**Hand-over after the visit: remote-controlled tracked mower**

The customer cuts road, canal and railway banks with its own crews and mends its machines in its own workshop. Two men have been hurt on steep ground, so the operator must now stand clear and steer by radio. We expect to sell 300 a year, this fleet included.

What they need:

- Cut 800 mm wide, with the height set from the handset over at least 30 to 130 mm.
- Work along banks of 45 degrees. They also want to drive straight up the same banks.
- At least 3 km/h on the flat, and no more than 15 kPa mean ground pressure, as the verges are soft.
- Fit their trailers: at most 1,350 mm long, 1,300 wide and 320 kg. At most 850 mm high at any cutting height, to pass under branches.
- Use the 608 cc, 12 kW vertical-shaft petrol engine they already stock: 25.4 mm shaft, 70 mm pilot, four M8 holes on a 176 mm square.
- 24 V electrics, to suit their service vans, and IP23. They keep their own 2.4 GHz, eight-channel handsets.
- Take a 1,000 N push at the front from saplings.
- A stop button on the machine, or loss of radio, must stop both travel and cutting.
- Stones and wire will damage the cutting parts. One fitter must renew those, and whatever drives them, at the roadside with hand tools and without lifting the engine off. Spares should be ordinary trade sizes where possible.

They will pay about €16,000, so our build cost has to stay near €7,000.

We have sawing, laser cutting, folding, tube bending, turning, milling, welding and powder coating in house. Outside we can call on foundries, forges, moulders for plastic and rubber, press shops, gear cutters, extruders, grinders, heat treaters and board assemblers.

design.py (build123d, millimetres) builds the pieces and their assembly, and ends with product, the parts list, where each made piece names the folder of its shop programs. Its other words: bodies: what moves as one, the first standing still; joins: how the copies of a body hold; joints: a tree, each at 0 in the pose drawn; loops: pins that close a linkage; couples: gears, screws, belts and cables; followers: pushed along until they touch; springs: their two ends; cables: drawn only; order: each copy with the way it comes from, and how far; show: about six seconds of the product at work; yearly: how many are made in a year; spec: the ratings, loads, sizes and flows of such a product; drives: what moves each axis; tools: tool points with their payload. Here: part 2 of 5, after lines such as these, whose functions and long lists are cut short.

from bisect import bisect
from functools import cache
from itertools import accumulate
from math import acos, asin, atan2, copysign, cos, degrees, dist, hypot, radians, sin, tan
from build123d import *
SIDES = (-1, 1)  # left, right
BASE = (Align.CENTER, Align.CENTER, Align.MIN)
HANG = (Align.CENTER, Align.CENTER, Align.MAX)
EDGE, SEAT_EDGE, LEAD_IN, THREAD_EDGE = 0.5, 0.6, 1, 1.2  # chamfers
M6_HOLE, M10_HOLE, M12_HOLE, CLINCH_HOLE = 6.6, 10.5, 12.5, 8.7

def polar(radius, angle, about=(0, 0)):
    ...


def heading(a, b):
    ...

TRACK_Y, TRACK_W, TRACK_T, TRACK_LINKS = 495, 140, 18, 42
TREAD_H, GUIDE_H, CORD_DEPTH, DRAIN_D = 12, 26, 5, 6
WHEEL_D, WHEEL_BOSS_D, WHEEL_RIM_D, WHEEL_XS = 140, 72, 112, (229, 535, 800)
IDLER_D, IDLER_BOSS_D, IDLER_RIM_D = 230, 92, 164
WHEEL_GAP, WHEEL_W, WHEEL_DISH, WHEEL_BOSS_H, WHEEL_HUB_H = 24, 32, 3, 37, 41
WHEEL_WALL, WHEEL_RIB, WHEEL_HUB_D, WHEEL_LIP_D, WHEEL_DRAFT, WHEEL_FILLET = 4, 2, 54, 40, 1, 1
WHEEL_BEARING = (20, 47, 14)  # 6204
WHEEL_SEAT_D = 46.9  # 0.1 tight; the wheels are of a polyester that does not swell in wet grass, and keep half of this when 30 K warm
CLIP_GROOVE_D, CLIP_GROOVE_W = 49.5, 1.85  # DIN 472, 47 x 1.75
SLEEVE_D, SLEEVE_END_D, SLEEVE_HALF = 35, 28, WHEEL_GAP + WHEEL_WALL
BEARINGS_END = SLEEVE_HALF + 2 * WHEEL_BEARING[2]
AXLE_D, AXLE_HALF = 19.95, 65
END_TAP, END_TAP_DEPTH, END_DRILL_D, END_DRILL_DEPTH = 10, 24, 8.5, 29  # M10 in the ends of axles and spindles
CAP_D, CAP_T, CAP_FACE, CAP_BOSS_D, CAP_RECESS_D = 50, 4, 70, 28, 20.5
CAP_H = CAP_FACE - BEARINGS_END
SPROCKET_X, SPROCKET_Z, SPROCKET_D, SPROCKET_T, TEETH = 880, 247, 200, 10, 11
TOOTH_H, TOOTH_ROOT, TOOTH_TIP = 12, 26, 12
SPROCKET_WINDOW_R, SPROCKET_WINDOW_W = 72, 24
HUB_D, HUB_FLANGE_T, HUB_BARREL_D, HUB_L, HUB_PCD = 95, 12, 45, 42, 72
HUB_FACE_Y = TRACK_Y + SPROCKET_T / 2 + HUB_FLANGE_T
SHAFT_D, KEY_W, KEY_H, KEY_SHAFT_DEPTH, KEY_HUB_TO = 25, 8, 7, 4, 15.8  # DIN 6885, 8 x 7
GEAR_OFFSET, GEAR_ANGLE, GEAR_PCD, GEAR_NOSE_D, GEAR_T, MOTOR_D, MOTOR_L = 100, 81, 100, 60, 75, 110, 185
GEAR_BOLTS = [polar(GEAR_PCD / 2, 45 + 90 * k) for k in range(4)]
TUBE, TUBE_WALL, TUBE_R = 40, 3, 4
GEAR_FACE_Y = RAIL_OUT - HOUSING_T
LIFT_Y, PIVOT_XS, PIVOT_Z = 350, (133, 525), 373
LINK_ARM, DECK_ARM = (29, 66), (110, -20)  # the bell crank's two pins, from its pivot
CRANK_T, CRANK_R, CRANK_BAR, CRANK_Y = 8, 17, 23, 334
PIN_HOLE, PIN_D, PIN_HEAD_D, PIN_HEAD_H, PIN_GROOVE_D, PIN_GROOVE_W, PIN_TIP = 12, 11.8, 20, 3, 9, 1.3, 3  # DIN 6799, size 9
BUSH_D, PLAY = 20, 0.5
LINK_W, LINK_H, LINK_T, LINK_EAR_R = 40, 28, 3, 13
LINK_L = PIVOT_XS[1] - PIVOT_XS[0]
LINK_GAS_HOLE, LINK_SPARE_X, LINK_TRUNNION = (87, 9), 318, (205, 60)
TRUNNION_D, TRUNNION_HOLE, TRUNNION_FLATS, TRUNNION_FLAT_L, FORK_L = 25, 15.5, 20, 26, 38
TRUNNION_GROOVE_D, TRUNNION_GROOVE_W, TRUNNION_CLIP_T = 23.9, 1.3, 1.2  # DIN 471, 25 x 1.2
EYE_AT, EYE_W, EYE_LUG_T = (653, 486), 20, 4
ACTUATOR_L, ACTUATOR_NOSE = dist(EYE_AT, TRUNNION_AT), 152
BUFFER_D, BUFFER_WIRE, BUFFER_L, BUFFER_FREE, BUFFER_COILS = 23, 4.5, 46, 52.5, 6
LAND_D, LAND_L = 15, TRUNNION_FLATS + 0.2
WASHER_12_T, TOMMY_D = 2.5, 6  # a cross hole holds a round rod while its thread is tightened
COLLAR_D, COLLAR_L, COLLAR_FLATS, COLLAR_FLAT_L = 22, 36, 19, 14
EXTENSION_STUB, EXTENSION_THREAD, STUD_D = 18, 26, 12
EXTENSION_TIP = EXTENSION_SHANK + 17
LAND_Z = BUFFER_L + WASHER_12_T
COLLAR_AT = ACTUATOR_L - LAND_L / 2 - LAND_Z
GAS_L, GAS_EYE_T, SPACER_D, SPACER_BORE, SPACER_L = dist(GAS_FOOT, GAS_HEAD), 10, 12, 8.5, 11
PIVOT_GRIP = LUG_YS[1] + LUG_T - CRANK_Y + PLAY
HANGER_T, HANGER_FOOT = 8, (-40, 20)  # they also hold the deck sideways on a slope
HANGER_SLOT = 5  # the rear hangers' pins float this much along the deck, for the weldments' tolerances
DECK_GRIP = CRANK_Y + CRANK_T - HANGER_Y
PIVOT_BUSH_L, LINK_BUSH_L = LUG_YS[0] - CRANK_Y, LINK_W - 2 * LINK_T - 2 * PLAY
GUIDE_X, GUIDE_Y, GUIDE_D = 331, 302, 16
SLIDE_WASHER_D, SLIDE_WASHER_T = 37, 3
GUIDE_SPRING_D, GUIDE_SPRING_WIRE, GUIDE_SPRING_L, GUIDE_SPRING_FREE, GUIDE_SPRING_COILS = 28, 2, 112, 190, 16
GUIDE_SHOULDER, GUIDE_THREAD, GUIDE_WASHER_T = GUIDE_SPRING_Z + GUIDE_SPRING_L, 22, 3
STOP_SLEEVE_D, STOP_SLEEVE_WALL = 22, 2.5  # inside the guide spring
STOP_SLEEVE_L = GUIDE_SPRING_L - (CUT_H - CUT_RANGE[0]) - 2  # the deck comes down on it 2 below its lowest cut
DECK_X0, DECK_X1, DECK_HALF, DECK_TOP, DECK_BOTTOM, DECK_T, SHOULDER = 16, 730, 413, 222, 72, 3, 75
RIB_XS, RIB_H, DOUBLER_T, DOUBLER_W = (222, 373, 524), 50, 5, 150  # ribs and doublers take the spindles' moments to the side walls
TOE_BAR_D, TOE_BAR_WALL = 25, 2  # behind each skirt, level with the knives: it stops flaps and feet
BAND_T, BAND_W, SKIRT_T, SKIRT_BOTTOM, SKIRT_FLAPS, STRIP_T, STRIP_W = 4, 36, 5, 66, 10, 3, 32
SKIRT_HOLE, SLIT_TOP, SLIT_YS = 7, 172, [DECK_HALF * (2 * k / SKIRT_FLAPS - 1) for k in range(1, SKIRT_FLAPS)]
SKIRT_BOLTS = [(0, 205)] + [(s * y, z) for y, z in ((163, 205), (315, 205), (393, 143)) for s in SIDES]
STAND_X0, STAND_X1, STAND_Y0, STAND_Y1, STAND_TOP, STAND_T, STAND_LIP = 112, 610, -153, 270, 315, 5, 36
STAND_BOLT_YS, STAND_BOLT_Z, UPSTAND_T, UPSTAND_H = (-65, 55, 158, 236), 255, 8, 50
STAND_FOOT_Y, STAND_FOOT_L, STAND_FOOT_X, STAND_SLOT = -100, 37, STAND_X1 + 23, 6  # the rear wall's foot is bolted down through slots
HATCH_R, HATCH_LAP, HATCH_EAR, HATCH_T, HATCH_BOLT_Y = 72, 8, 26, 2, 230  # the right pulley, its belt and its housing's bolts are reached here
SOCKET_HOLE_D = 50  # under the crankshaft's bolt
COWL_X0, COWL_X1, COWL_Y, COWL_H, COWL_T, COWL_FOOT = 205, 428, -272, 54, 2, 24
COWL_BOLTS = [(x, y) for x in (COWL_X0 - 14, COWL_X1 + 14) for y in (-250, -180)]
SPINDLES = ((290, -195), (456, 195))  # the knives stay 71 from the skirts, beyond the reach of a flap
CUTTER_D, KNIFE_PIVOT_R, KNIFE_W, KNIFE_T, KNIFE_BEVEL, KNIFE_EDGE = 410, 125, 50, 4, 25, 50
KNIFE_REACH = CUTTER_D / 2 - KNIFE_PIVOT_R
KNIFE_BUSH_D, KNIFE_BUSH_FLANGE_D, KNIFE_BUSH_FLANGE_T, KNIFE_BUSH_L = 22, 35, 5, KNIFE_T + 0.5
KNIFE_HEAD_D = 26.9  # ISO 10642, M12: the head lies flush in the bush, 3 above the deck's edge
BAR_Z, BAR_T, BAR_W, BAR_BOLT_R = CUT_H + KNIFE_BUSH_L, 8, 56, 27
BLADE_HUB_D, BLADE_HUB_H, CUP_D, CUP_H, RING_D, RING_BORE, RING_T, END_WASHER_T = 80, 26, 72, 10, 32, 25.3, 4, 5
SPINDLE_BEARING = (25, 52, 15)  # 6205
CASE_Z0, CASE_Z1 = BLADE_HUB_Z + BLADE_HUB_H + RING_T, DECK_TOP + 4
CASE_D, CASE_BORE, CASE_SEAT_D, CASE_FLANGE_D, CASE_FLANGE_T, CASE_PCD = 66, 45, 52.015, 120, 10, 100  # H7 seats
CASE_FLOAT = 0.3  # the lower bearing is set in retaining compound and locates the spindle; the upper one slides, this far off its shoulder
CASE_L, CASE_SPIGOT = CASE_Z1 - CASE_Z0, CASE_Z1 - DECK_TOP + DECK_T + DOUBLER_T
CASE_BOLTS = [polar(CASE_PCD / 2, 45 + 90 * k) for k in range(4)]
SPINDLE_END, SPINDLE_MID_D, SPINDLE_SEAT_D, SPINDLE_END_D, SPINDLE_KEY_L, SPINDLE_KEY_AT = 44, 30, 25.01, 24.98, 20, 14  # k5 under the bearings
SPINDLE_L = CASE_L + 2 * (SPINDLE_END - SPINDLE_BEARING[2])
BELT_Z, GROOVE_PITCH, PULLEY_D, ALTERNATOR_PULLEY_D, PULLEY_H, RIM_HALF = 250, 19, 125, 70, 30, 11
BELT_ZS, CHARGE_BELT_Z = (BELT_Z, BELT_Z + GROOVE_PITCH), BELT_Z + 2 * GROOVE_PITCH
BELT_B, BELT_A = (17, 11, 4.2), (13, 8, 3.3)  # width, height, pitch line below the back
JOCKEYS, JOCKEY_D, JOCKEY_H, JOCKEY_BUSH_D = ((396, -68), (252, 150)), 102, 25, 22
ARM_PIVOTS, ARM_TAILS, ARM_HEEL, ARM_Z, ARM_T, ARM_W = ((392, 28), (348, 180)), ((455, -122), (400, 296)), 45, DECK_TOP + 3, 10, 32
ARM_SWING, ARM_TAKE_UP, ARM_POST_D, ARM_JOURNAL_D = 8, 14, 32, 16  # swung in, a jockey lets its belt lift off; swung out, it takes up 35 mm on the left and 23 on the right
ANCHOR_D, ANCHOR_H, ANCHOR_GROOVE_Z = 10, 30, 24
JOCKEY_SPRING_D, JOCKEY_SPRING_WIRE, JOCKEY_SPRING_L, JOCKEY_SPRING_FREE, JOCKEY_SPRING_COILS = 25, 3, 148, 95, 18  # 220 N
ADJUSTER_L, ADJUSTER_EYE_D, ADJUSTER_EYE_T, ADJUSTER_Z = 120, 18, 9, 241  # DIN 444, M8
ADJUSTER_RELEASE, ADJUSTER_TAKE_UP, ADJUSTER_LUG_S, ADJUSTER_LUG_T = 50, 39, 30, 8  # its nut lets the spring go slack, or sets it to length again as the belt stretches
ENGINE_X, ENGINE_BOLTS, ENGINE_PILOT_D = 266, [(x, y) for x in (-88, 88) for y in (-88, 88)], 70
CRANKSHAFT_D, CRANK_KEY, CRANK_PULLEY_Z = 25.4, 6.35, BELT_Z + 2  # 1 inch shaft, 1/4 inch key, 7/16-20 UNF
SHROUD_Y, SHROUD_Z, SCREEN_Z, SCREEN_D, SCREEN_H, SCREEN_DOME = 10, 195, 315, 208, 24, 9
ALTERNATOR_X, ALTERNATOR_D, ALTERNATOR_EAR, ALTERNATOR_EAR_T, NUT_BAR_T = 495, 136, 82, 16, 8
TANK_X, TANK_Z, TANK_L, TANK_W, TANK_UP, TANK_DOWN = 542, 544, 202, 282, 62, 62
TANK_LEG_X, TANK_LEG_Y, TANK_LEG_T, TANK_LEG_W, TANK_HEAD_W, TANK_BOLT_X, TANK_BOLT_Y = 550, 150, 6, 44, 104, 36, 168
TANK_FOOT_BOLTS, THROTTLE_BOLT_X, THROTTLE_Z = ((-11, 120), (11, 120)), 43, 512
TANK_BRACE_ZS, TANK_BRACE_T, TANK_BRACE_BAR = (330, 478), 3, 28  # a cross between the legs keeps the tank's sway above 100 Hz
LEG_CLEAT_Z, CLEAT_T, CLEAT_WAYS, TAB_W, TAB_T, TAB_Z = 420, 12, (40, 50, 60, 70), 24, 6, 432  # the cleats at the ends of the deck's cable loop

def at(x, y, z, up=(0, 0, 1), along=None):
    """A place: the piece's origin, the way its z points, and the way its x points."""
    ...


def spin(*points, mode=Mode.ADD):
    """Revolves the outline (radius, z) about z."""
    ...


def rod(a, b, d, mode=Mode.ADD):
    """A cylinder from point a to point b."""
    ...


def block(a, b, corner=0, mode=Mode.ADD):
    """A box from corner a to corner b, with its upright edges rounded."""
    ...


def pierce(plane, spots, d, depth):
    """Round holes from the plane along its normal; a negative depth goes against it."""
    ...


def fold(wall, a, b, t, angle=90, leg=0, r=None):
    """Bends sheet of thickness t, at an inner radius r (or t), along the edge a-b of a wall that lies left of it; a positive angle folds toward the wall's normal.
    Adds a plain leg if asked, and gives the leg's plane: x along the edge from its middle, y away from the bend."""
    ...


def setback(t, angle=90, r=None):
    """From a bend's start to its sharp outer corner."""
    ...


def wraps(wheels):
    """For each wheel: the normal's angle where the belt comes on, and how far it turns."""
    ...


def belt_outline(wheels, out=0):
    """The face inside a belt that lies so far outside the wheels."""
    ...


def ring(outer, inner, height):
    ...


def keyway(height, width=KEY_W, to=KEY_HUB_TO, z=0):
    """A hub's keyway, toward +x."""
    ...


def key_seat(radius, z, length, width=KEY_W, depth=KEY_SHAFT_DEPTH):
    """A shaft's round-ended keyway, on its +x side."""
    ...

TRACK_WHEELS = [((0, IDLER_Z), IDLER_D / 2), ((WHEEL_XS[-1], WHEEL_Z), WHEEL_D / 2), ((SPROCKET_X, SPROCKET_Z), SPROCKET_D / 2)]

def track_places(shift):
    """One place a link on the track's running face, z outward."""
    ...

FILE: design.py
@cache
def make_track():
    """Rubber track 140 x 60 x 42; z is across it."""
    sunk = 7
    with BuildPart() as tread:
        with BuildSketch(Plane.XY.offset(TRACK_T - sunk)):
            Polygon((-27, 0), (-20, -29), (20, -29), (27, 0), (17, 14), (20, 30), (-20, 30), (-17, 14), align=None)
        with BuildSketch(Plane.XY.offset(TRACK_T + TREAD_H)):
            Polygon((-13, -12), (-8, -21), (8, -21), (13, -12), (4, 3), (7, 22), (-7, 22), (-4, 3), align=None)
        loft(ruled=True)
    with BuildPart() as guide:
        with BuildSketch(Plane.YZ):
            Polygon((7, 3), (22, 3), (15, -GUIDE_H), (9, -GUIDE_H), align=None)
        extrude(amount=16, both=True)
        with BuildSketch(Plane.XZ):
            Polygon((-15, 3), (15, 3), (7, -GUIDE_H), (-7, -GUIDE_H), align=None)
        extrude(amount=30, both=True, mode=Mode.INTERSECT)
    pocket = Solid.make_box(36, SPROCKET_T + 3, TOOTH_H + 6, Plane((-18, -SPROCKET_T / 2 - 1.5, -5)))
    links, between = track_places(0), track_places(0.5)
    with BuildPart() as track:
        extrude(belt_outline(TRACK_WHEELS, TRACK_T), TRACK_W / 2, both=True)
        chamfer(track.edges().group_by(Axis.Z)[0] + track.edges().group_by(Axis.Z)[-1], sunk - 1)
        extrude(belt_outline(TRACK_WHEELS), TRACK_W, both=True, mode=Mode.SUBTRACT)
        extrude(belt_outline(TRACK_WHEELS, TRACK_T + 1) - belt_outline(TRACK_WHEELS, TRACK_T - 1.5), 2, both=True, mode=Mode.SUBTRACT)  # the seam between the rows
        add([place * pocket for place in links], mode=Mode.SUBTRACT)
        add([place * Solid.make_cylinder(DRAIN_D / 2, TRACK_T + 1) for place in links], mode=Mode.SUBTRACT)  # mud escapes through these
        add([place * Rot(0, 0, turn) * Pos(0, TRACK_W / 4 + 1) * tread.part for turn, row in ((0, links), (180, between)) for place in row] + [place * Rot(0, 0, turn) * guide.part for turn in (0, 180) for place in between], clean=False)
    return track.part


def wheel_blank(d, boss_d, rim_d, ribs, bore):
    """A wheel as moulded: a plain dish outside, cored and ribbed on the side toward the beam. z = 0 is that side."""
    w, lean = WHEEL_WALL, tan(radians(WHEEL_DRAFT))
    r, boss, rim, hub, web = d / 2, boss_d / 2, rim_d / 2, WHEEL_HUB_D / 2, WHEEL_W - WHEEL_DISH
    with BuildPart() as core:
        spin((hub, 0), (hub + lean * 30, WHEEL_BOSS_H - 2.5), (boss - 3.5, WHEEL_BOSS_H - 2.5), (boss - 2.5, web - w), (rim + 1, web - w), (rim + 3, WHEEL_W - w), (r - w - lean * WHEEL_W, WHEEL_W - w), (r - w, 0))
        with BuildSketch(Plane.YZ) as rib:
            Polygon((-WHEEL_RIB / 2 + 0.3, 0), (WHEEL_RIB / 2 - 0.3, 0), (WHEEL_RIB / 2 + 0.3, WHEEL_BOSS_H), (-WHEEL_RIB / 2 - 0.3, WHEEL_BOSS_H), align=None)
        one = extrude(rib.sketch, r, mode=Mode.PRIVATE)
        with PolarLocations(0, ribs):
            add(one, mode=Mode.SUBTRACT)
        fillet(core.edges().filter_by(lambda e: e.center().Z > 1), WHEEL_FILLET)
    with BuildPart() as wheel:
        spin((WHEEL_LIP_D / 2, 0), (r, 0), (r - lean * (WHEEL_W - 2), WHEEL_W - 2), (r - 2.5, WHEEL_W), (rim + 1, WHEEL_W), (rim - 1, web), (boss + 0.5, web), (boss, WHEEL_BOSS_H - 1.5), (boss - 1.5, WHEEL_BOSS_H),
             (hub, WHEEL_BOSS_H), (hub - 0.2, WHEEL_HUB_H), (bore / 2, WHEEL_HUB_H), (bore / 2 - 0.35, w + 0.3), (WHEEL_LIP_D / 2 + 0.1, w + 0.3))
        add(core.part, mode=Mode.SUBTRACT)
    return wheel.part


WHEEL_CORED_D = 46.4
CLIP_Z = BEARINGS_END - WHEEL_GAP


def bored_wheel(blank):
    seat = WHEEL_SEAT_D / 2
    with BuildPart() as wheel:
        add(blank)
        spin((0, WHEEL_WALL), (seat, WHEEL_WALL), (seat, WHEEL_HUB_H - SEAT_EDGE), (seat + SEAT_EDGE, WHEEL_HUB_H), (0, WHEEL_HUB_H), mode=Mode.SUBTRACT)
        pierce(Plane.XY.offset(CLIP_Z), [(0, 0)], CLIP_GROOVE_D, CLIP_GROOVE_W)
    return wheel.part


ROAD_WHEEL, IDLER_WHEEL = (WHEEL_D, WHEEL_BOSS_D, WHEEL_RIM_D, 10, WHEEL_CORED_D), (IDLER_D, IDLER_BOSS_D, IDLER_RIM_D, 12, WHEEL_CORED_D)


@cache
def make_road_wheel():
    return bored_wheel(wheel_blank(*ROAD_WHEEL))


@cache
def make_idler():
    return bored_wheel(wheel_blank(*IDLER_WHEEL))


@cache
def make_axle_sleeve():
    with BuildPart() as sleeve:
        Cylinder(SLEEVE_D / 2, TUBE)
        Cylinder(SLEEVE_END_D / 2, 2 * SLEEVE_HALF)
        Hole(WHEEL_BEARING[0] / 2)
        chamfer(sleeve.edges().filter_by(lambda e: abs(e.center().Z) > SLEEVE_HALF - EDGE).filter_by(GeomType.CIRCLE).group_by(SortBy.RADIUS)[-1], EDGE)
    return sleeve.part


def end_tap(z, way):
    """A tapped hole in a shaft's end, with the drill's point."""
    steps = [(0, 0), (END_TAP, 0), (END_TAP, END_TAP_DEPTH), (END_DRILL_D, END_TAP_DEPTH), (END_DRILL_D, END_DRILL_DEPTH), (0, END_DRILL_DEPTH + 0.3 * END_DRILL_D)]
    spin(*[(d / 2, z + way * depth) for d, depth in steps], mode=Mode.SUBTRACT)


@cache
def make_axle():
    with BuildPart() as axle:
        Cylinder(AXLE_D / 2, 2 * AXLE_HALF)
        chamfer(axle.edges().filter_by(GeomType.CIRCLE), LEAD_IN)
        for s in SIDES:
            end_tap(s * AXLE_HALF, -s)
    return axle.part


@cache
def make_cap_washer():
    """Its boss clamps the inner rings; its brim covers the bearings. z = 0 is the boss's end."""
    with BuildPart() as cap:
        Cylinder(CAP_BOSS_D / 2, CAP_H, align=BASE)
        rod((0, 0, CAP_H - CAP_T), (0, 0, CAP_H), CAP_D)
        pierce(Plane.XY, [(0, 0)], CAP_RECESS_D, CAP_H - CAP_T)
        Hole(M10_HOLE / 2)
    return cap.part


@cache
def make_sprocket():
    r = SPROCKET_D / 2
    with BuildPart() as sprocket:
        with BuildSketch():
            Circle(r)
            with PolarLocations(r, TEETH):
                Polygon((-2, -TOOTH_ROOT / 2), (TOOTH_H, -TOOTH_TIP / 2), (TOOTH_H, TOOTH_TIP / 2), (-2, TOOTH_ROOT / 2), align=None)
            for k in range(4):
                SlotArc(Edge.make_three_point_arc(*[polar(SPROCKET_WINDOW_R, 90 * k + a) for a in (-17, 0, 17)]), SPROCKET_WINDOW_W, mode=Mode.SUBTRACT)
            Circle(HUB_BARREL_D / 2 + 0.15, mode=Mode.SUBTRACT)
            with PolarLocations(HUB_PCD / 2, 4, 45):
                Circle(M10_HOLE / 2, mode=Mode.SUBTRACT)
        extrude(amount=SPROCKET_T / 2, both=True)
    return sprocket.part


@cache
def make_sprocket_hub():
    """z = 0 is its outer face."""
    with BuildPart() as hub:
        Cylinder(HUB_D / 2, HUB_FLANGE_T, align=HANG)
        Cylinder(HUB_BARREL_D / 2, HUB_L, align=HANG)
        chamfer(hub.edges().group_by(Axis.Z)[0] + hub.edges().group_by(Axis.Z)[-1], LEAD_IN)
        Hole(SHAFT_D / 2)
        with PolarLocations(HUB_PCD / 2, 4, 45):
            Hole(M10_HOLE / 2)
        keyway(HUB_L, z=-HUB_L)
    return hub.part


HUB_SHOULDER, DRIVE_KEY_L = HUB_FACE_Y - HUB_L - GEAR_FACE_Y, 32


@cache
def make_gearbox():
    """z = 0 is the flange, z the output axis; the motor lies toward +x."""
    with BuildPart() as case:
        extrude(belt_outline([((0, 0), 66), ((GEAR_OFFSET, 0), 57)]), -GEAR_T)
        fillet(case.edges().group_by(Axis.Z)[0], 8)
        spin((0, 0), (GEAR_NOSE_D / 2, 0), (GEAR_NOSE_D / 2, 8), (26, 12), (24, HUB_SHOULDER - 6), (0, HUB_SHOULDER - 6))
        with BuildSketch(), Locations((GEAR_OFFSET - 4, 0)):
            Circle(38)
            Circle(22, mode=Mode.SUBTRACT)
        extrude(amount=-6, mode=Mode.SUBTRACT)
        pierce(Plane.XY, GEAR_BOLTS, 10, -24)
        pierce(Plane.XY.offset(HUB_SHOULDER), [(0, 0)], 30.1, -HUB_SHOULDER - 40)
    return case.part


@cache
def make_track_motor():
    with BuildPart() as motor:
        rod((GEAR_OFFSET, 0, -GEAR_T), (GEAR_OFFSET, 0, -GEAR_T - 14), 96)
        rod((GEAR_OFFSET, 0, -GEAR_T - 10), (GEAR_OFFSET, 0, -GEAR_T - MOTOR_L + 40), MOTOR_D)
        rod((GEAR_OFFSET, 0, -GEAR_T - MOTOR_L + 40), (GEAR_OFFSET, 0, -GEAR_T - MOTOR_L), 92)  # brake and Hall sensors
        fillet(motor.edges().group_by(Axis.Z)[0], 6)
    return motor.part


@cache
def make_output_shaft():
    end = HUB_SHOULDER + HUB_L
    with BuildPart() as shaft:
        spin((0, -40), (15, -40), (15, HUB_SHOULDER), (SHAFT_D / 2 - 0.01, HUB_SHOULDER), (SHAFT_D / 2 - 0.01, end - 2), (11.5, end - 1), (8, end - 1), (8, end + 25), (7, end + 26), (0, end + 26))
        key_seat(SHAFT_D / 2, HUB_SHOULDER + HUB_L / 2, DRIVE_KEY_L)
        rod((-10, 0, end + 18.5), (10, 0, end + 18.5), 4, Mode.SUBTRACT)
    return shaft.part


# ---------------------------------------------------------------- lift

CRANK_PINS = [(0, 0), DECK_ARM, LINK_ARM]


@cache
def make_bell_crank():
    with BuildSketch() as window:
        Polygon(*CRANK_PINS, align=None)
        offset(amount=CRANK_R - CRANK_BAR, kind=Kind.INTERSECTION)
        fillet(window.vertices(), 9)
    with BuildPart() as crank:
        with BuildSketch():
            add(belt_outline([(pin, CRANK_R) for pin in CRANK_PINS]))
            add(window.sketch, mode=Mode.SUBTRACT)
            with Locations((0, 0), LINK_ARM):
                Circle(BUSH_D / 2 + 0.1, mode=Mode.SUBTRACT)
            with Locations(DECK_ARM):
                Circle(PIN_HOLE / 2, mode=Mode.SUBTRACT)
        extrude(amount=CRANK_T / 2, both=True)
    return crank.part


def crank_bush(length):
    with BuildPart() as bush:
        add(ring(BUSH_D, PIN_HOLE, length))
        chamfer(bush.faces().sort_by(Axis.Z)[-1].outer_wire().edges(), EDGE)
    return bush.part


@cache
def make_pivot_bush():
    return crank_bush(PIVOT_BUSH_L)


@cache
def make_link_bush():
    return crank_bush(LINK_BUSH_L)


def headed_pin(grip):
    """z = 0 is under the head; an E-clip's groove follows the grip."""
    groove, tip = -grip - PLAY, -grip - PLAY - PIN_GROOVE_W - PIN_TIP
    with BuildPart() as pin:
        Cylinder(PIN_HEAD_D / 2, PIN_HEAD_H, align=BASE)
        Cylinder(PIN_D / 2, -tip, align=HANG)
        chamfer(pin.edges().group_by(Axis.Z)[0], LEAD_IN)
        spin((PIN_GROOVE_D / 2, groove), (PIN_D, groove), (PIN_D, groove - PIN_GROOVE_W), (PIN_GROOVE_D / 2, groove - PIN_GROOVE_W), mode=Mode.SUBTRACT)
    return pin.part


@cache
def make_pivot_pin():
    return headed_pin(PIVOT_GRIP)


@cache
def make_link_pin():
    return headed_pin(LINK_W)


@cache
def make_deck_pin():
    return headed_pin(DECK_GRIP)


@cache
def make_lift_link():
    """A channel, open below. The origin is its front pin."""
    t, back, web = LINK_T, setback(LINK_T), Plane.XY.offset(LINK_H - LINK_T)
    x0, x1, half = -LINK_EAR_R, LINK_L + LINK_EAR_R, LINK_W / 2 - back
    with BuildPart() as link:
        block((x0, -half, LINK_H - t), (x1, half, LINK_H))
        fold(web, (x0, -half), (x1, -half), t, -90)
        fold(web, (x1, half), (x0, half), t, -90)
        with BuildSketch(Plane.XZ.offset(LINK_W / 2 - t), Plane.XZ.offset(-LINK_W / 2)):
            with Locations((x0, 0)):
                Rectangle(x1 - x0, LINK_H - back, align=Align.MIN)
            with Locations((0, 0), (LINK_L, 0)):
                Circle(LINK_EAR_R)
                Circle(PIN_HOLE / 2, mode=Mode.SUBTRACT)
            with Locations(LINK_GAS_HOLE, (LINK_SPARE_X, LINK_GAS_HOLE[1])):
                Circle(4.1, mode=Mode.SUBTRACT)
        extrude(amount=t)
    return link.part


@cache
def make_trunnion_fork():
    """The origin is the trunnion's middle."""
    t, back, low = LINK_T, setback(LINK_T), LINK_H - LINK_TRUNNION[1]
    half, base = LINK_W / 2 - back, Plane.XY.offset(low)
    with BuildPart() as fork:
        block((-FORK_L / 2, -half, low), (FORK_L / 2, half, low + t))
        fold(base, (-FORK_L / 2, -half), (FORK_L / 2, -half), t)
        fold(base, (FORK_L / 2, half), (-FORK_L / 2, half), t)
        with BuildSketch(Plane.XZ.offset(LINK_W / 2 - t), Plane.XZ.offset(-LINK_W / 2)):
            Rectangle(FORK_L, -low - back, align=(Align.CENTER, Align.MAX))
            Circle(FORK_L / 2)
            Circle(TRUNNION_D / 2 + 0.15, mode=Mode.SUBTRACT)
        extrude(amount=t)
    return fork.part


TRUNNION_L, TRUNNION_GROOVE_Z = LINK_W + 8, LINK_W / 2 + PLAY


def two_flats(across, z, length):
    """Mills a flat on the +x and on the -x side of a round piece, centred at z."""
    for s in SIDES:
        with Locations((s * across, 0, z)):
            Box(across, 2 * across, length, mode=Mode.SUBTRACT)


@cache
def make_trunnion():
    """The buffers' washers bear on its flats; a circlip at each end keeps it in the fork."""
    with BuildPart() as trunnion:
        Cylinder(TRUNNION_D / 2, TRUNNION_L)
        chamfer(trunnion.edges().filter_by(GeomType.CIRCLE), EDGE)
        with Locations((0, 0, TRUNNION_GROOVE_Z), (0, 0, -TRUNNION_GROOVE_Z - TRUNNION_GROOVE_W)):
            add(ring(2 * TRUNNION_D, TRUNNION_GROOVE_D, TRUNNION_GROOVE_W), mode=Mode.SUBTRACT)
        two_flats(TRUNNION_FLATS, 0, TRUNNION_FLAT_L)
        rod((-TRUNNION_D, 0, 0), (TRUNNION_D, 0, 0), TRUNNION_HOLE, Mode.SUBTRACT)
    return trunnion.part


@cache
def make_rod_extension():
    """Screws into the actuator's rod, and cages a buffer against each shoulder of its land. z = 0 is the rear spring's seat."""
    with BuildPart() as extension:
        rod((0, 0, -COLLAR_L - EXTENSION_STUB), (0, 0, EXTENSION_TIP), STUD_D)  # M12 at both ends
        chamfer(extension.edges().filter_by(GeomType.CIRCLE), THREAD_EDGE)
        rod((0, 0, LAND_Z), (0, 0, LAND_Z + LAND_L), LAND_D)
        rod((-LAND_D, 0, LAND_Z + LAND_L / 2), (LAND_D, 0, LAND_Z + LAND_L / 2), TOMMY_D, Mode.SUBTRACT)
    return extension.part


@cache
def make_buffer_collar():
    """Sets the rear buffer, and is jammed against the actuator's rod. z = 0 is the spring's seat."""
    with BuildPart() as collar:
        Cylinder(COLLAR_D / 2, COLLAR_L, align=HANG)
        Hole(STUD_D / 2)  # M12
        two_flats(COLLAR_FLATS, -COLLAR_L / 2, COLLAR_FLAT_L)  # for a spanner
    return collar.part


@cache
def make_buffer_spring():
    return ring(BUFFER_D, BUFFER_D - 2 * BUFFER_WIRE, BUFFER_L)


@cache
def make_guide_spring():
    return ring(GUIDE_SPRING_D, GUIDE_SPRING_D - 2 * GUIDE_SPRING_WIRE, GUIDE_SPRING_L)


@cache
def make_slide_washer():
    return ring(SLIDE_WASHER_D, GUIDE_D + 0.5, SLIDE_WASHER_T)


@cache
def make_stop_sleeve():
    return ring(STOP_SLEEVE_D, STOP_SLEEVE_D - 2 * STOP_SLEEVE_WALL, STOP_SLEEVE_L)


@cache
def make_eye_spacer():
    return ring(SPACER_D, SPACER_BORE, SPACER_L)


@cache
def make_guide_rod():
    """z = 0 is the deck's top."""
    length = GUIDE_SHOULDER - DECK_TOP
    with BuildPart() as guide:
        rod((0, 0, -GUIDE_THREAD), (0, 0, length + GUIDE_THREAD), STUD_D)  # M12 at both ends
        chamfer(guide.edges().filter_by(GeomType.CIRCLE), THREAD_EDGE)
        Cylinder(GUIDE_D / 2, length, align=BASE)
        rod((-GUIDE_D, 0, length - 2 * TOMMY_D), (GUIDE_D, 0, length - 2 * TOMMY_D), TOMMY_D, Mode.SUBTRACT)
    return guide.part


@cache
def make_actuator_body():
    """The origin is the rear eye, its pin along y; the rod runs along z and the motor lies toward +x."""
    with BuildPart() as body:
        rod((0, -EYE_W / 2, 0), (0, EYE_W / 2, 0), 20)
        block((-10, -EYE_W / 2, 0), (10, EYE_W / 2, 14))
        with BuildSketch(Plane.XY.offset(14)), Locations((21, 0)):
            RectangleRounded(82, 42, 15)
        extrude(amount=24)
        block((-15, -15, 38), (15, 15, ACTUATOR_NOSE - 10), 6)
        for x in SIDES:
            for y in SIDES:  # the tie screws' ribs
                rod((12 * x, 12 * y, 38), (12 * x, 12 * y, ACTUATOR_NOSE - 10), 9)
        for z0, z1 in ((38, 56), (ACTUATOR_NOSE - 10, ACTUATOR_NOSE)):
            block((-17, -17.5, z0), (17, 17.5, z1), 4)
        with BuildSketch(Plane.XY.offset(24)), Locations((21, 0)):  # the gear case's seam
            RectangleRounded(84, 44, 16)
            RectangleRounded(80.4, 40.4, 14.2, mode=Mode.SUBTRACT)
        extrude(amount=1, mode=Mode.SUBTRACT)
        for x in SIDES:
            for y in SIDES:  # the nose plate's screw heads
                rod((12 * x, 12.5 * y, ACTUATOR_NOSE), (12 * x, 12.5 * y, ACTUATOR_NOSE + 2), 6)
        rod((0, -EYE_W, 0), (0, EYE_W, 0), 8.1, Mode.SUBTRACT)
        rod((0, 0, 22), (0, 0, ACTUATOR_NOSE), 20.1, Mode.SUBTRACT)
    return body.part


@cache
def make_actuator_motor():
    with BuildPart() as motor:
        rod((41, 0, 38), (41, 0, 142), 46)
        fillet(motor.edges().group_by(Axis.Z)[-1], 3)
        with Locations((41, 0, 132)):  # the end cap's seam
            add(ring(48, 44.4, 1), mode=Mode.SUBTRACT)
        rod((41, 0, 142), (41, 0, 148), 20)
        rod((41, 0, 148), (41, 0, 151), 8)
        for s in SIDES:  # the heads of its tie screws
            rod((41 + 16 * s, 0, 142), (41 + 16 * s, 0, 144.5), 6)
    return motor.part


@cache
def make_actuator_rod():
    end = COLLAR_AT - COLLAR_L
    with BuildPart() as ram:
        rod((0, 0, 62), (0, 0, end), 20)
        rod((0, 0, end - EXTENSION_STUB - 4), (0, 0, end), 12, Mode.SUBTRACT)
    return ram.part


def gas_eye(x, way):
    rod((x, 0, -GAS_EYE_T / 2), (x, 0, GAS_EYE_T / 2), 16)
    block((min(x, x + way * 20), -6, -GAS_EYE_T / 2), (max(x, x + way * 20), 6, GAS_EYE_T / 2))
    rod((x, 0, -GAS_EYE_T), (x, 0, GAS_EYE_T), 8.1, Mode.SUBTRACT)


@cache
def make_gas_tube():
    with BuildPart() as tube:
        rod((20, 0, 0), (162, 0, 0), 18)
        fillet(tube.edges().filter_by(GeomType.CIRCLE), 2.5)
        rod((26, 0, 0), (162, 0, 0), 8.2, Mode.SUBTRACT)
        gas_eye(0, 1)
    return tube.part


@cache
def make_gas_rod():
    with BuildPart() as ram:
        rod((GAS_L - 157, 0, 0), (GAS_L - 20, 0, 0), 8)
        gas_eye(GAS_L, -1)
    return ram.part


# ---------------------------------------------------------------- deck

GUIDE_SPOTS = [(GUIDE_X, s * GUIDE_Y) for s in SIDES]
CASE_SPOTS = [(x + u, y + v) for x, y in SPINDLES for u, v in CASE_BOLTS]
FOOT_SPOTS = [(STAND_FOOT_X, y) for y in STAND_BOLT_YS]
HATCH_BOLTS = [(SPINDLES[1][0] + s * (HATCH_R + 14), HATCH_BOLT_Y) for s in SIDES]
ARM_STOP = polar(ARM_HEEL, 90 - ARM_SWING - degrees(asin((ARM_W + ANCHOR_D + 0.1) / 2 / ARM_HEEL)), ARM_PIVOTS[0])  # the left arm's heel meets a pin here


@cache
def make_deck_shell():
    """z = 0 is its top."""
    t, back, top = DECK_T, setback(DECK_T, 45), Plane.XY.offset(-DECK_T)
    half, length = DECK_HALF - SHOULDER - back, DECK_X1 - DECK_X0
    slope, drop = SHOULDER * 2**0.5 - 2 * back, DECK_TOP - SHOULDER - DECK_BOTTOM - back
    with BuildPart() as shell:
        block((DECK_X0, -half, -t), (DECK_X1, half, 0))
        for a, b in (((DECK_X0, -half), (DECK_X1, -half)), ((DECK_X1, half), (DECK_X0, half))):
            shoulder = fold(top, a, b, t, -45, slope)
            fold(shoulder, (length / 2, slope), (-length / 2, slope), t, -45, drop)
        pierce(top, SPINDLES, CASE_D + 0.5, t)
        pierce(top, CASE_SPOTS + FOOT_SPOTS, 9, t)
        pierce(top, [*GUIDE_SPOTS, *ARM_PIVOTS], M12_HOLE, t)
        pierce(top, [ARM_STOP], ANCHOR_D + 0.2, t)
        pierce(top, [(ENGINE_X, 0)], SOCKET_HOLE_D, t)
        pierce(top, COWL_BOLTS, CLINCH_HOLE, t)
    return shell.part


def deck_section(inset, bottom):
    """The deck's outline across, set in by inset."""
    cut = inset * tan(radians(22.5))
    right = [(DECK_HALF - inset, bottom), (DECK_HALF - inset, DECK_TOP - SHOULDER - cut), (DECK_HALF - SHOULDER - cut, DECK_TOP - inset)]
    return right + [(-y, z) for y, z in reversed(right)]


@cache
def make_deck_rib():
    with BuildPart() as rib:
        with BuildSketch() as outline:
            Polygon(*deck_section(DECK_T, DECK_TOP - SHOULDER - 12), align=None)
            chamfer(outline.vertices().filter_by_position(Axis.Y, DECK_TOP - SHOULDER - 5, DECK_TOP), 3)  # clear of the shell's bends
            Polygon(*deck_section(DECK_T + RIB_H, DECK_BOTTOM), align=None, mode=Mode.SUBTRACT)
        extrude(amount=DECK_T / 2, both=True)
    return rib.part


@cache
def make_spindle_doubler():
    """Fills the bay between two ribs. The origin is the left spindle."""
    x0, x1 = RIB_XS[0] + DECK_T / 2 - SPINDLES[0][0], RIB_XS[1] - DECK_T / 2 - SPINDLES[0][0]
    with BuildPart() as doubler:
        block((x0, -DOUBLER_W / 2, -DOUBLER_T), (x1, DOUBLER_W / 2, 0), 6)
        Hole(CASE_D / 2 + 0.25)
        pierce(Plane.XY, CASE_BOLTS, 9, -DOUBLER_T)
    return doubler.part

TOE_BAR_L = 2 * (DECK_HALF - DECK_T)


@cache
def make_toe_bar():
    return ring(TOE_BAR_D, TOE_BAR_D - 2 * TOE_BAR_WALL, TOE_BAR_L)


def deck_band(width, bottom, t, hole):
    with BuildPart() as band:
        with BuildSketch():
            Polygon(*deck_section(0, bottom), *reversed(deck_section(width, bottom)), align=None)
            with Locations(*SKIRT_BOLTS):
                Circle(hole / 2, mode=Mode.SUBTRACT)
        extrude(amount=t)
    return band.part


@cache
def make_end_band():
    return deck_band(BAND_W, DECK_BOTTOM, BAND_T, M6_HOLE)


@cache
def make_skirt_strip():
    return deck_band(STRIP_W, SKIRT_BOLTS[-1][1] - 16, STRIP_T, 6.6)


@cache
def make_skirt():
    with BuildPart() as skirt:
        with BuildSketch():
            Polygon(*deck_section(0, SKIRT_BOTTOM), align=None)
            with Locations(*SKIRT_BOLTS):
                Circle(SKIRT_HOLE / 2, mode=Mode.SUBTRACT)
            with Locations(*[(y, SKIRT_BOTTOM) for y in SLIT_YS]):
                SlotCenterToCenter(2 * (SLIT_TOP - SKIRT_BOTTOM), SKIRT_T, rotation=90, mode=Mode.SUBTRACT)
        extrude(amount=SKIRT_T)
    return skirt.part


def hanger_plate(slot):
    """The origin is its pin."""
    drop = PIVOT_Z + DECK_ARM[1] - DECK_TOP
    with BuildPart() as hanger:
        with BuildSketch():
            Polygon(*[(x, -drop) for x in HANGER_FOOT], (LINK_EAR_R + slot / 2, 0), (-LINK_EAR_R - slot / 2, 0), align=None)
            Circle(LINK_EAR_R + slot / 2)
            SlotCenterToCenter(slot, PIN_HOLE, mode=Mode.SUBTRACT) if slot else Circle(PIN_HOLE / 2, mode=Mode.SUBTRACT)
        extrude(amount=HANGER_T / 2, both=True)
    return hanger.part


@cache
def make_hanger():
    return hanger_plate(0)


@cache
def make_rear_hanger():
    return hanger_plate(HANGER_SLOT)


@cache
def make_upstand():
    """One stands inside the engine stand's front wall; the other lies flat under the deck, below the stand's foot."""
    with BuildPart() as upstand:
        with BuildSketch() as outline:
            with Locations((STAND_BOLT_YS[0] - 18, 0)):
                Rectangle(STAND_BOLT_YS[-1] - STAND_BOLT_YS[0] + 36, UPSTAND_H, align=Align.MIN)
            fillet(outline.vertices().group_by(Axis.Y)[-1], 8)
            with Locations(*[(y, STAND_BOLT_Z - DECK_TOP) for y in STAND_BOLT_YS]):
                Circle(4, mode=Mode.SUBTRACT)  # M8
        extrude(amount=UPSTAND_T)
    return upstand.part


TANK_FOOT_SPOTS = [(TANK_LEG_X + x, s * y) for s in SIDES for x, y in TANK_FOOT_BOLTS]


def arm_edge(turn, y, side):
    """The x at which the right jockey's tail crosses y with its front (-1) or rear (1) edge, turned so far forward."""
    pivot, angle = ARM_PIVOTS[1], radians(heading(ARM_PIVOTS[1], ARM_TAILS[1]) + turn)
    return round(pivot[0] + (y - pivot[1]) / tan(angle) + side * (ARM_W / 2 + 0.05) / sin(angle), 1)


@cache
def make_engine_stand():
    """z = 0 is its top."""
    t, back, top = STAND_T, setback(STAND_T), Plane.XY.offset(-STAND_T)
    x0, x1, y0, y1, leg = STAND_X0 + back, STAND_X1 - back, STAND_Y0 + back, STAND_Y1 - back, STAND_TOP - DECK_TOP - back
    hatch0, hatch1 = SPINDLES[1][0] - HATCH_R, SPINDLES[1][0] + HATCH_R
    with BuildPart() as stand:
        with BuildSketch(top):
            Polygon((x0, y0), (x1, y0), (x1, y1), (x0, y1), align=None)
            with Locations((ENGINE_X, 0)):
                Circle(ENGINE_PILOT_D / 2 + 0.25, mode=Mode.SUBTRACT)
                with Locations(*ENGINE_BOLTS):
                    Circle(4.5, mode=Mode.SUBTRACT)
            with Locations((ALTERNATOR_X, 0)):  # the alternator slides to tension its belt
                SlotCenterToCenter(16, ALTERNATOR_PULLEY_D + 14, mode=Mode.SUBTRACT)
                with Locations(*[(0, s * ALTERNATOR_EAR) for s in SIDES]):
                    SlotCenterToCenter(16, 8.5, mode=Mode.SUBTRACT)
            with Locations(*TANK_FOOT_SPOTS, *HATCH_BOLTS):
                Circle(CLINCH_HOLE / 2, mode=Mode.SUBTRACT)
            with Locations(SPINDLES[1]):
                Circle(HATCH_R, mode=Mode.SUBTRACT)
                Rectangle(2 * HATCH_R, 2 * HATCH_R, align=(Align.CENTER, Align.MIN), mode=Mode.SUBTRACT)
        extrude(amount=t)
        for a, b in (((x0 + 1, y0), (x1 - 1, y0)), ((x1 - 1, y1), (hatch1 + 1, y1)), ((hatch0 - 1, y1), (x0 + 1, y1)), ((x0, y1 - 1), (x0, y0 + 1))):
            fold(top, a, b, t, -90, leg)
        rear, half = fold(top, (x1, y0 + 1), (x1, y1 - 1), t, -90, leg - back), (y1 - y0) / 2 - 1
        fold(rear, (half, leg - back), (-half, leg - back), t, 90, STAND_FOOT_L)
        foot, inside = DECK_TOP - STAND_TOP, STAND_Y0 + t
        block((COWL_X0 + COWL_T, STAND_Y0, foot), (COWL_X1 - COWL_T, inside, -STAND_LIP), mode=Mode.SUBTRACT)  # for the left pulley and the belt
        block((x1, y0, foot), (STAND_X1 + t + STAND_FOOT_L, STAND_FOOT_Y, ADJUSTER_Z + JOCKEY_SPRING_D / 2 + 5 - STAND_TOP), mode=Mode.SUBTRACT)  # for the left jockey's spring
        block((arm_edge(ARM_SWING, STAND_Y1 - t, -1), STAND_Y1 - t, foot), (hatch0, STAND_Y1, ARM_Z + ARM_T + 3 - STAND_TOP), mode=Mode.SUBTRACT)  # its end stops the right jockey
        pierce(Plane.YZ.offset(STAND_X0), [(y, STAND_BOLT_Z - STAND_TOP) for y in STAND_BOLT_YS], 10, t)
        with BuildSketch(Plane.XY.offset(foot)), Locations(*FOOT_SPOTS):
            SlotCenterToCenter(STAND_SLOT, 10)
        extrude(amount=t, mode=Mode.SUBTRACT)
    return stand.part


def vents(plane, spot, count, depth):
    """A row of slots, too narrow for a finger, that cool a belt."""
    with BuildSketch(plane) as slots, Locations(spot), GridLocations(14, 0, count, 1):
        SlotOverall(26, 5, rotation=90)
    extrude(slots.sketch, depth, mode=Mode.SUBTRACT)


@cache
def make_hatch_cover():
    """z = 0 is the stand's top."""
    t, back, (x, y) = HATCH_T, setback(HATCH_T), SPINDLES[1]
    half, edge, low = HATCH_R + HATCH_EAR, STAND_Y1 + t - back, DECK_TOP + 2 - STAND_TOP
    with BuildPart() as cover:
        with BuildSketch() as outline:
            Polygon((x - half, y), (x + half, y), (x + half, edge), (x - half, edge), align=None)
            fillet(outline.vertices().group_by(Axis.Y)[0], 8)
            with Locations((x, y)):
                Circle(HATCH_R + HATCH_LAP)
            split(bisect_by=Plane.XZ.offset(-edge), keep=Keep.TOP)
            with Locations(*HATCH_BOLTS):
                Circle(M6_HOLE / 2, mode=Mode.SUBTRACT)
        extrude(amount=t)
        fold(Plane.XY, (x + half, edge), (x - half, edge), t, -90, t - back - low)
        block((x - half, STAND_Y1, low), (arm_edge(-ARM_TAKE_UP, STAND_Y1 + t, 1), STAND_Y1 + t, ARM_Z + ARM_T + 3 - STAND_TOP), mode=Mode.SUBTRACT)  # for the jockey's tail
        vents(Plane.XZ.offset(-STAND_Y1 - t), (x, BELT_ZS[1] - STAND_TOP), 9, t)
    return cover.part


@cache
def make_nut_bar():
    """Lies under the stand's slots, round the alternator's shaft, so that one spanner sets its belt from above."""
    ears = [(0, s * ALTERNATOR_EAR) for s in SIDES]
    with BuildPart() as bar:
        with BuildSketch():
            add(belt_outline([(ears[0], 13), ((26, 0), 14), (ears[1], 13)]))
            with Locations((-13, 0)):
                SlotCenterToCenter(26, 36, mode=Mode.SUBTRACT)
            with Locations(*ears):
                Circle(4, mode=Mode.SUBTRACT)  # M8
        extrude(amount=NUT_BAR_T)
    return bar.part


@cache
def make_pulley_cowl():
    """Covers the left spindle's pulley. z = 0 is the deck's top."""
    t, back, top = COWL_T, setback(COWL_T), Plane.XY.offset(COWL_H - COWL_T)
    x0, x1, y0, y1, leg = COWL_X0 + back, COWL_X1 - back, COWL_Y + back, STAND_Y0 - 1, COWL_H - 2 * back
    with BuildPart() as cowl:
        block((x0, y0, COWL_H - t), (x1, y1, COWL_H))
        fold(top, (x0 + 1, y0), (x1 - 1, y0), t, -90, leg + t)
        for a, b in (((x1, y0 + 1), (x1, y1)), ((x0, y1), (x0, y0 + 1))):
            wall, half = fold(top, a, b, t, -90, leg), dist(a, b) / 2
            fold(wall, (half, leg), (-half, leg), t, 90, COWL_FOOT - t)
        pierce(Plane.XY, COWL_BOLTS, 6.6, t)
        vents(Plane.XZ.offset(-COWL_Y - t), (SPINDLES[0][0], COWL_H / 2), 9, t)
    return cowl.part


@cache
def make_tank_leg():
    """z = 0 is the stand's top, y = 0 the leg's outer face; the foot points to -y and the shelf to +y."""
    t, back = TANK_LEG_T, setback(TANK_LEG_T)
    web, low, high, neck = Plane.XZ, back, TANK_Z - STAND_TOP - back, THROTTLE_Z - STAND_TOP - 16
    with BuildPart() as leg:
        with BuildSketch(web):
            half = [(TANK_LEG_W / 2, low), (TANK_LEG_W / 2, neck - 12), (TANK_HEAD_W / 2, neck), (TANK_HEAD_W / 2, high)]
            Polygon(*half, *[(-x, z) for x, z in reversed(half)], align=None)
            with Locations((0, LEG_CLEAT_Z - STAND_TOP), *[(s * THROTTLE_BOLT_X, THROTTLE_Z - STAND_TOP) for s in SIDES]):
                Circle(3, mode=Mode.SUBTRACT)  # M6
        extrude(amount=t)
        fold(web, (-TANK_LEG_W / 2, low), (TANK_LEG_W / 2, low), t, 90, 32)
        fold(web, (TANK_HEAD_W / 2, high), (-TANK_HEAD_W / 2, high), t, -90, 24)
        pierce(Plane.XY, [(x, y - TANK_LEG_Y) for x, y in TANK_FOOT_BOLTS], M6_HOLE, t)
        pierce(Plane.XY.offset(high + back), [(s * TANK_BOLT_X, TANK_BOLT_Y - TANK_LEG_Y) for s in SIDES], 6, -t)  # M6
    return leg.part


@cache
def make_tank_brace():
    """Lies on the legs' rear edges; the deck's cables pass through its right window."""
    half, (low, high), bar = TANK_LEG_Y - 1, TANK_BRACE_ZS, TANK_BRACE_BAR
    with BuildPart() as brace:
        with BuildSketch():
            for a, b in ((low, high - bar), (high - bar, low)):
                Polygon((-half, a), (half, b), (half, b + bar), (-half, a + bar), align=None)
            with Locations(*[(s * (half - bar / 4), (low + high) / 2) for s in SIDES]):
                Rectangle(bar / 2, high - low - bar)
        extrude(amount=TANK_BRACE_T)
    return brace.part


# ---------------------------------------------------------------- cutters and belts

CASE_NOSE_L, CASE_BARREL_D, CASE_DRAFT, CASE_FILLET = 16, 71, 1.5, 5
CASE_LOW = CASE_SPIGOT - CASE_L


def housing_barrel(low):
    """The spindle housing's barrel as cast, from z = low up into the flange."""
    root = CASE_BARREL_D / 2 + (-CASE_FLANGE_T - CASE_LOW - CASE_NOSE_L) * tan(radians(CASE_DRAFT))
    with BuildPart() as barrel:
        spin((0, low), (root + (low + CASE_FLANGE_T) * tan(radians(CASE_DRAFT)), low), (root, -CASE_FLANGE_T), (CASE_FLANGE_D / 2, -CASE_FLANGE_T), (CASE_FLANGE_D / 2, 0), (0, 0))
        fillet(barrel.edges().filter_by(GeomType.CIRCLE).filter_by(lambda e: abs(e.radius - root) < 0.01), CASE_FILLET)
    return barrel.part


@cache
def make_spindle_housing():
    """z = 0 is the flange's top face."""
    top, low, seat, width = CASE_SPIGOT, CASE_LOW, CASE_SEAT_D / 2, SPINDLE_BEARING[2]
    with BuildPart() as housing:
        add(housing_barrel(low + CASE_NOSE_L))
        rod((0, 0, low), (0, 0, top), CASE_D)
        spin((0, low), (seat + EDGE, low), (seat, low + EDGE), (seat, low + width), (CASE_BORE / 2, low + width), (CASE_BORE / 2, top - width - CASE_FLOAT), (seat, top - width - CASE_FLOAT), (seat, top - EDGE), (seat + EDGE, top), (0, top), mode=Mode.SUBTRACT)
        pierce(Plane.XY, CASE_BOLTS, 8, -CASE_FLANGE_T)  # M8
    return housing.part


@cache
def make_spindle():
    """Alike at both ends. z = 0 is its middle."""
    half = SPINDLE_L / 2
    with BuildPart() as spindle:
        Cylinder(SPINDLE_END_D / 2, SPINDLE_L)
        chamfer(spindle.edges().filter_by(GeomType.CIRCLE), LEAD_IN)
        Cylinder(SPINDLE_SEAT_D / 2, CASE_L)
        Cylinder(SPINDLE_MID_D / 2, SPINDLE_L - 2 * SPINDLE_END)
        for s in SIDES:
            end_tap(s * half, -s)
            key_seat(SHAFT_D / 2, s * (half - SPINDLE_KEY_AT), SPINDLE_KEY_L)
    return spindle.part


@cache
def make_spacer_ring():
    return ring(RING_D, RING_BORE, RING_T)


@cache
def make_end_washer():
    return ring(40, 11.5, END_WASHER_T)


@cache
def make_blade_hub():
    """Its rim laps the housing, so that grass can't wind onto the spindle."""
    with BuildPart() as hub:
        Cylinder(BLADE_HUB_D / 2, BLADE_HUB_H + CUP_H, align=BASE)
        pierce(Plane.XY.offset(BLADE_HUB_H), [(0, 0)], CUP_D, CUP_H)
        Hole(SHAFT_D / 2)
        keyway(BLADE_HUB_H)
        pierce(Plane.XY, [(0, s * BAR_BOLT_R) for s in SIDES], END_TAP, BLADE_HUB_H)  # M10
    return hub.part


@cache
def make_blade_bar():
    with BuildPart() as bar:
        with BuildSketch():
            SlotCenterToCenter(2 * KNIFE_PIVOT_R, BAR_W, rotation=90)
            with Locations((0, 0), *[(0, s * BAR_BOLT_R) for s in SIDES]):
                Circle(M10_HOLE / 2, mode=Mode.SUBTRACT)
            with Locations(*[(0, s * KNIFE_PIVOT_R) for s in SIDES]):
                Circle(M12_HOLE / 2, mode=Mode.SUBTRACT)
        extrude(amount=BAR_T)
    return bar.part


KNIFE_LAND = 0.4


@cache
def make_knife():
    """Bevelled on both sides, so that it can be used twice. The origin is its pivot."""
    run = (KNIFE_T - KNIFE_LAND) / tan(radians(KNIFE_BEVEL))
    with BuildPart() as knife:
        with BuildSketch():
            Circle(KNIFE_W / 2 - run)
            Polygon((0, run - KNIFE_W / 2), (KNIFE_REACH - KNIFE_EDGE, -KNIFE_W / 2), (KNIFE_REACH, -KNIFE_W / 2), (KNIFE_REACH, KNIFE_W / 2), (KNIFE_REACH - KNIFE_EDGE, KNIFE_W / 2), (0, KNIFE_W / 2 - run), align=None)
            Circle(KNIFE_BUSH_D / 2 + 0.15, mode=Mode.SUBTRACT)
        extrude(amount=KNIFE_T)
        with BuildSketch(Plane.YZ):
            for s in SIDES:
                Polygon((s * KNIFE_W / 2, KNIFE_LAND), (s * KNIFE_W / 2, KNIFE_T), (s * (KNIFE_W / 2 - run), KNIFE_T), align=None)
        extrude(amount=KNIFE_REACH, mode=Mode.SUBTRACT)
    return knife.part


@cache
def make_knife_bush():
    with BuildPart() as bush:
        Cylinder(KNIFE_BUSH_FLANGE_D / 2, KNIFE_BUSH_FLANGE_T, align=HANG)
        Cylinder(KNIFE_BUSH_D / 2, KNIFE_BUSH_L, align=BASE)
        with Locations(at(0, 0, -KNIFE_BUSH_FLANGE_T, DOWN)):
            CounterSinkHole(M12_HOLE / 2, KNIFE_HEAD_D / 2, counter_sink_angle=90)
    return bush.part


def v_groove(pitch_d, belt, z):
    width, height, below = belt
    rim, lean = pitch_d / 2 + below, tan(radians(20))
    spin((rim + 1, z + width / 2 + lean), (rim - height - 3, z + width / 2 - (height + 3) * lean), (rim - height - 3, z - width / 2 + (height + 3) * lean), (rim + 1, z - width / 2 - lean), mode=Mode.SUBTRACT)


@cache
def make_spindle_pulley(k):
    """The right one is dished up to its belt."""
    hub, z, rim = BELT_Z - CASE_Z1 - RING_T, BELT_ZS[k] - CASE_Z1 - RING_T, PULLEY_D / 2 + BELT_B[2]
    with BuildPart() as pulley:
        spin((0, 0), (22, 0), (22, hub - 3), (47, z - 3), (49, z - RIM_HALF), (rim, z - RIM_HALF), (rim, z + RIM_HALF), (49, z + RIM_HALF), (47, z + 3), (22, hub + 3), (22, PULLEY_H), (0, PULLEY_H))
        v_groove(PULLEY_D, BELT_B, z)
        Hole(SHAFT_D / 2)
        keyway(PULLEY_H)
    return pulley.part


CRANK_PULLEY_H = CHARGE_BELT_Z + 9 - CRANK_PULLEY_Z


@cache
def make_crank_pulley():
    """Its bolt lies in a recess, so that a belt slips through beneath it. z = 0 is the washer's seat."""
    low, rim, top = BELT_Z - RIM_HALF - CRANK_PULLEY_Z, PULLEY_D / 2 + BELT_B[2], CRANK_PULLEY_H
    with BuildPart() as pulley:
        spin((0, 0), (22, 0), (22, 18), (46, 18), (47, low), (rim, low), (rim, top), (47, top), (46, 25), (22, 25), (22, top), (0, top))
        for z, belt in ((BELT_ZS[0], BELT_B), (BELT_ZS[1], BELT_B), (CHARGE_BELT_Z, BELT_A)):
            v_groove(PULLEY_D, belt, z - CRANK_PULLEY_Z)
        Hole(CRANKSHAFT_D / 2)
        keyway(CRANK_PULLEY_H, CRANK_KEY, CRANKSHAFT_D / 2 + 3.3)
    return pulley.part


def v_belt(wheels, belt):
    width, height, below = belt
    narrow = width / 2 - height * tan(radians(20))
    with BuildPart() as part:
        for (centre, r), (on, turn), (ahead, next_r) in zip(wheels, wraps(wheels), wheels[1:] + wheels[:1]):
            section = lambda angle: Face(Wire.make_polygon([(*polar(r + out, angle, centre), z) for out, z in ((below, -width / 2), (below, width / 2), (below - height, narrow), (below - height, -narrow))]))
            add(Solid.revolve(section(on), abs(turn), Axis((*centre, 0), (0, 0, copysign(1, turn)))))
            add(Solid.extrude(section(on + turn), Vector(*polar(next_r, on + turn, ahead)) - Vector(*polar(r, on + turn, centre))))
    return part.part


@cache
def make_cutter_belt(k):
    return v_belt([((ENGINE_X, 0), PULLEY_D / 2), (SPINDLES[k], PULLEY_D / 2), (JOCKEYS[k], JOCKEY_D / 2)], BELT_B)


@cache
def make_charge_belt():
    return v_belt([((ENGINE_X, 0), PULLEY_D / 2), ((ALTERNATOR_X, 0), ALTERNATOR_PULLEY_D / 2)], BELT_A)


@cache
def make_jockey_pulley():
    z, r, bore = BELT_Z - ARM_Z - ARM_T, JOCKEY_D / 2 + BELT_B[2], JOCKEY_BUSH_D / 2 + 0.05
    with BuildPart() as pulley:
        spin((bore, z - 8), (22, z - 8), (24, z - 2), (r - 17, z - 2), (r - 15, z - 6), (r, z - RIM_HALF), (r, z + RIM_HALF), (r - 15, z + 6), (r - 17, z + 2), (24, z + 2), (22, z + 8), (bore, z + 8))
        v_groove(JOCKEY_D, BELT_B, z)
    return pulley.part


@cache
def make_jockey_bush():
    return ring(JOCKEY_BUSH_D, 10.2, JOCKEY_H)


@cache
def make_jockey_spacer():
    return ring(JOCKEY_BUSH_D, M10_HOLE, GROOVE_PITCH)


def jockey_lever(k):
    """The origin is its pivot. The left one runs from its heel past the jockey to its tail; the right one is a bell crank."""
    tip, tail = [(x - ARM_PIVOTS[k][0], y - ARM_PIVOTS[k][1]) for x, y in (JOCKEYS[k], ARM_TAILS[k])]
    knees = [tip, (0, 0), tail] if k else [(0, ARM_HEEL), (0, 0), tip, tail]
    with BuildPart() as arm:
        with BuildSketch():
            for a, b in zip(knees, knees[1:]):
                add(belt_outline([(a, ARM_W / 2), (b, ARM_W / 2)]))
            with Locations((0, 0), tip):
                Circle(ARM_W / 2 + 4)
            Circle(ARM_JOURNAL_D / 2, mode=Mode.SUBTRACT)
            with Locations(tip):
                Circle(5, mode=Mode.SUBTRACT)  # M10
            with Locations(tail):
                Circle(ANCHOR_D / 2 + 0.1, mode=Mode.SUBTRACT)
        extrude(amount=ARM_T)
    return arm.part


@cache
def make_jockey_arm():
    return jockey_lever(0)


@cache
def make_jockey_crank():
    return jockey_lever(1)


@cache
def make_adjuster_lug():
    """The origin is its hole."""
    with BuildPart() as lug:
        with BuildSketch() as outline:
            with Locations((0, DECK_TOP - ADJUSTER_Z)):
                Rectangle(ADJUSTER_LUG_S, ADJUSTER_LUG_S, align=(Align.CENTER, Align.MIN))
            fillet(outline.vertices().group_by(Axis.Y)[-1], 8)
            Circle(4.25, mode=Mode.SUBTRACT)
        extrude(amount=ADJUSTER_LUG_T)
    return lug.part


ARM_POST_H, ARM_POST_JOURNAL, ARM_BOLT_D = ARM_Z - DECK_TOP + ARM_T + 0.3, ARM_JOURNAL_D - 0.2, 8


@cache
def make_arm_post():
    """z = 0 is the deck's top."""
    with BuildPart() as post:
        Cylinder(ARM_POST_D / 2, ARM_Z - DECK_TOP, align=BASE)
        Cylinder(ARM_POST_JOURNAL / 2, ARM_POST_H, align=BASE)
        Hole(ARM_BOLT_D / 2)  # M8
    return post.part


ANCHOR_GROOVE_D, ANCHOR_GROOVE_W = 7, 4


@cache
def make_anchor_pin():
    with BuildPart() as pin:
        Cylinder(ANCHOR_D / 2, ANCHOR_H, align=BASE)
        chamfer(pin.edges().group_by(Axis.Z)[-1], EDGE)
        low, high = ANCHOR_GROOVE_Z - ANCHOR_GROOVE_W / 2, ANCHOR_GROOVE_Z + ANCHOR_GROOVE_W / 2
        spin((ANCHOR_GROOVE_D / 2, low), (ANCHOR_D, low), (ANCHOR_D, high), (ANCHOR_GROOVE_D / 2, high), mode=Mode.SUBTRACT)
    return pin.part


@cache
def make_jockey_spring():
    return ring(JOCKEY_SPRING_D, JOCKEY_SPRING_D - 2 * JOCKEY_SPRING_WIRE, JOCKEY_SPRING_L)


# ---------------------------------------------------------------- engine; the origin is the crankshaft, on the mounting face

CRANK_END, CRANK_KEY_L = CRANK_PULLEY_Z + 1 - STAND_TOP, 40
CRANK_SHOULDER = CRANK_PULLEY_Z + CRANK_PULLEY_H - STAND_TOP
HEAD_X, CARBURETTOR_AT, DIPSTICK_TOP, DIPSTICK_FOOT = -240, (-222, -112), (111, -157, 286), (72, -140, 150)
DRAIN_AT, PUMP_AT, FILTER_AT = (12, -188), (52, -146, 228), (128, -160, 184)


@cache
def make_crankcase():
    with BuildPart() as case:
        spin((0, -STAND_T), (ENGINE_PILOT_D / 2, -STAND_T), (ENGINE_PILOT_D / 2, 0), (104, 0), (118, 14), (122, 70), (128, 70), (128, 84), (120, 84), (116, SHROUD_Z), (0, SHROUD_Z))
        for x, y in ENGINE_BOLTS:
            rod((x, y, 0), (x, y, 40), 30)
        for angle in range(15, 360, 30):  # the sump's screw bosses
            rod((*polar(124, angle), 58), (*polar(124, angle), 96), 15)
        block((-215, -46, 62), (-90, 46, SHROUD_Z), 8)
        for k in range(9):  # cylinder and head fins
            block((-216 + 11 * k, -66, 44), (-212 + 11 * k, 66, SHROUD_Z - 4))
        block((HEAD_X, -62, 52), (-215, 62, SHROUD_Z), 6)
        block((-98, -136, 8), (-40, -80, 62), 6)  # oil filter pad
        block((-88, -136, 16), (-50, -116, 54), mode=Mode.SUBTRACT)
        block((-20, -176, 66), (28, -110, 84), 8)  # oil drain elbow
        block((-6, -136, 100), (92, -70, 150), 8)  # governor plate
        block((58, -158, 128), (88, -120, 150), 8)
        pierce(Plane.XY, ENGINE_BOLTS, 8, 26)
        pierce(Plane.XY.offset(-STAND_T), [(0, 0)], 35.1, 150)
    return case.part
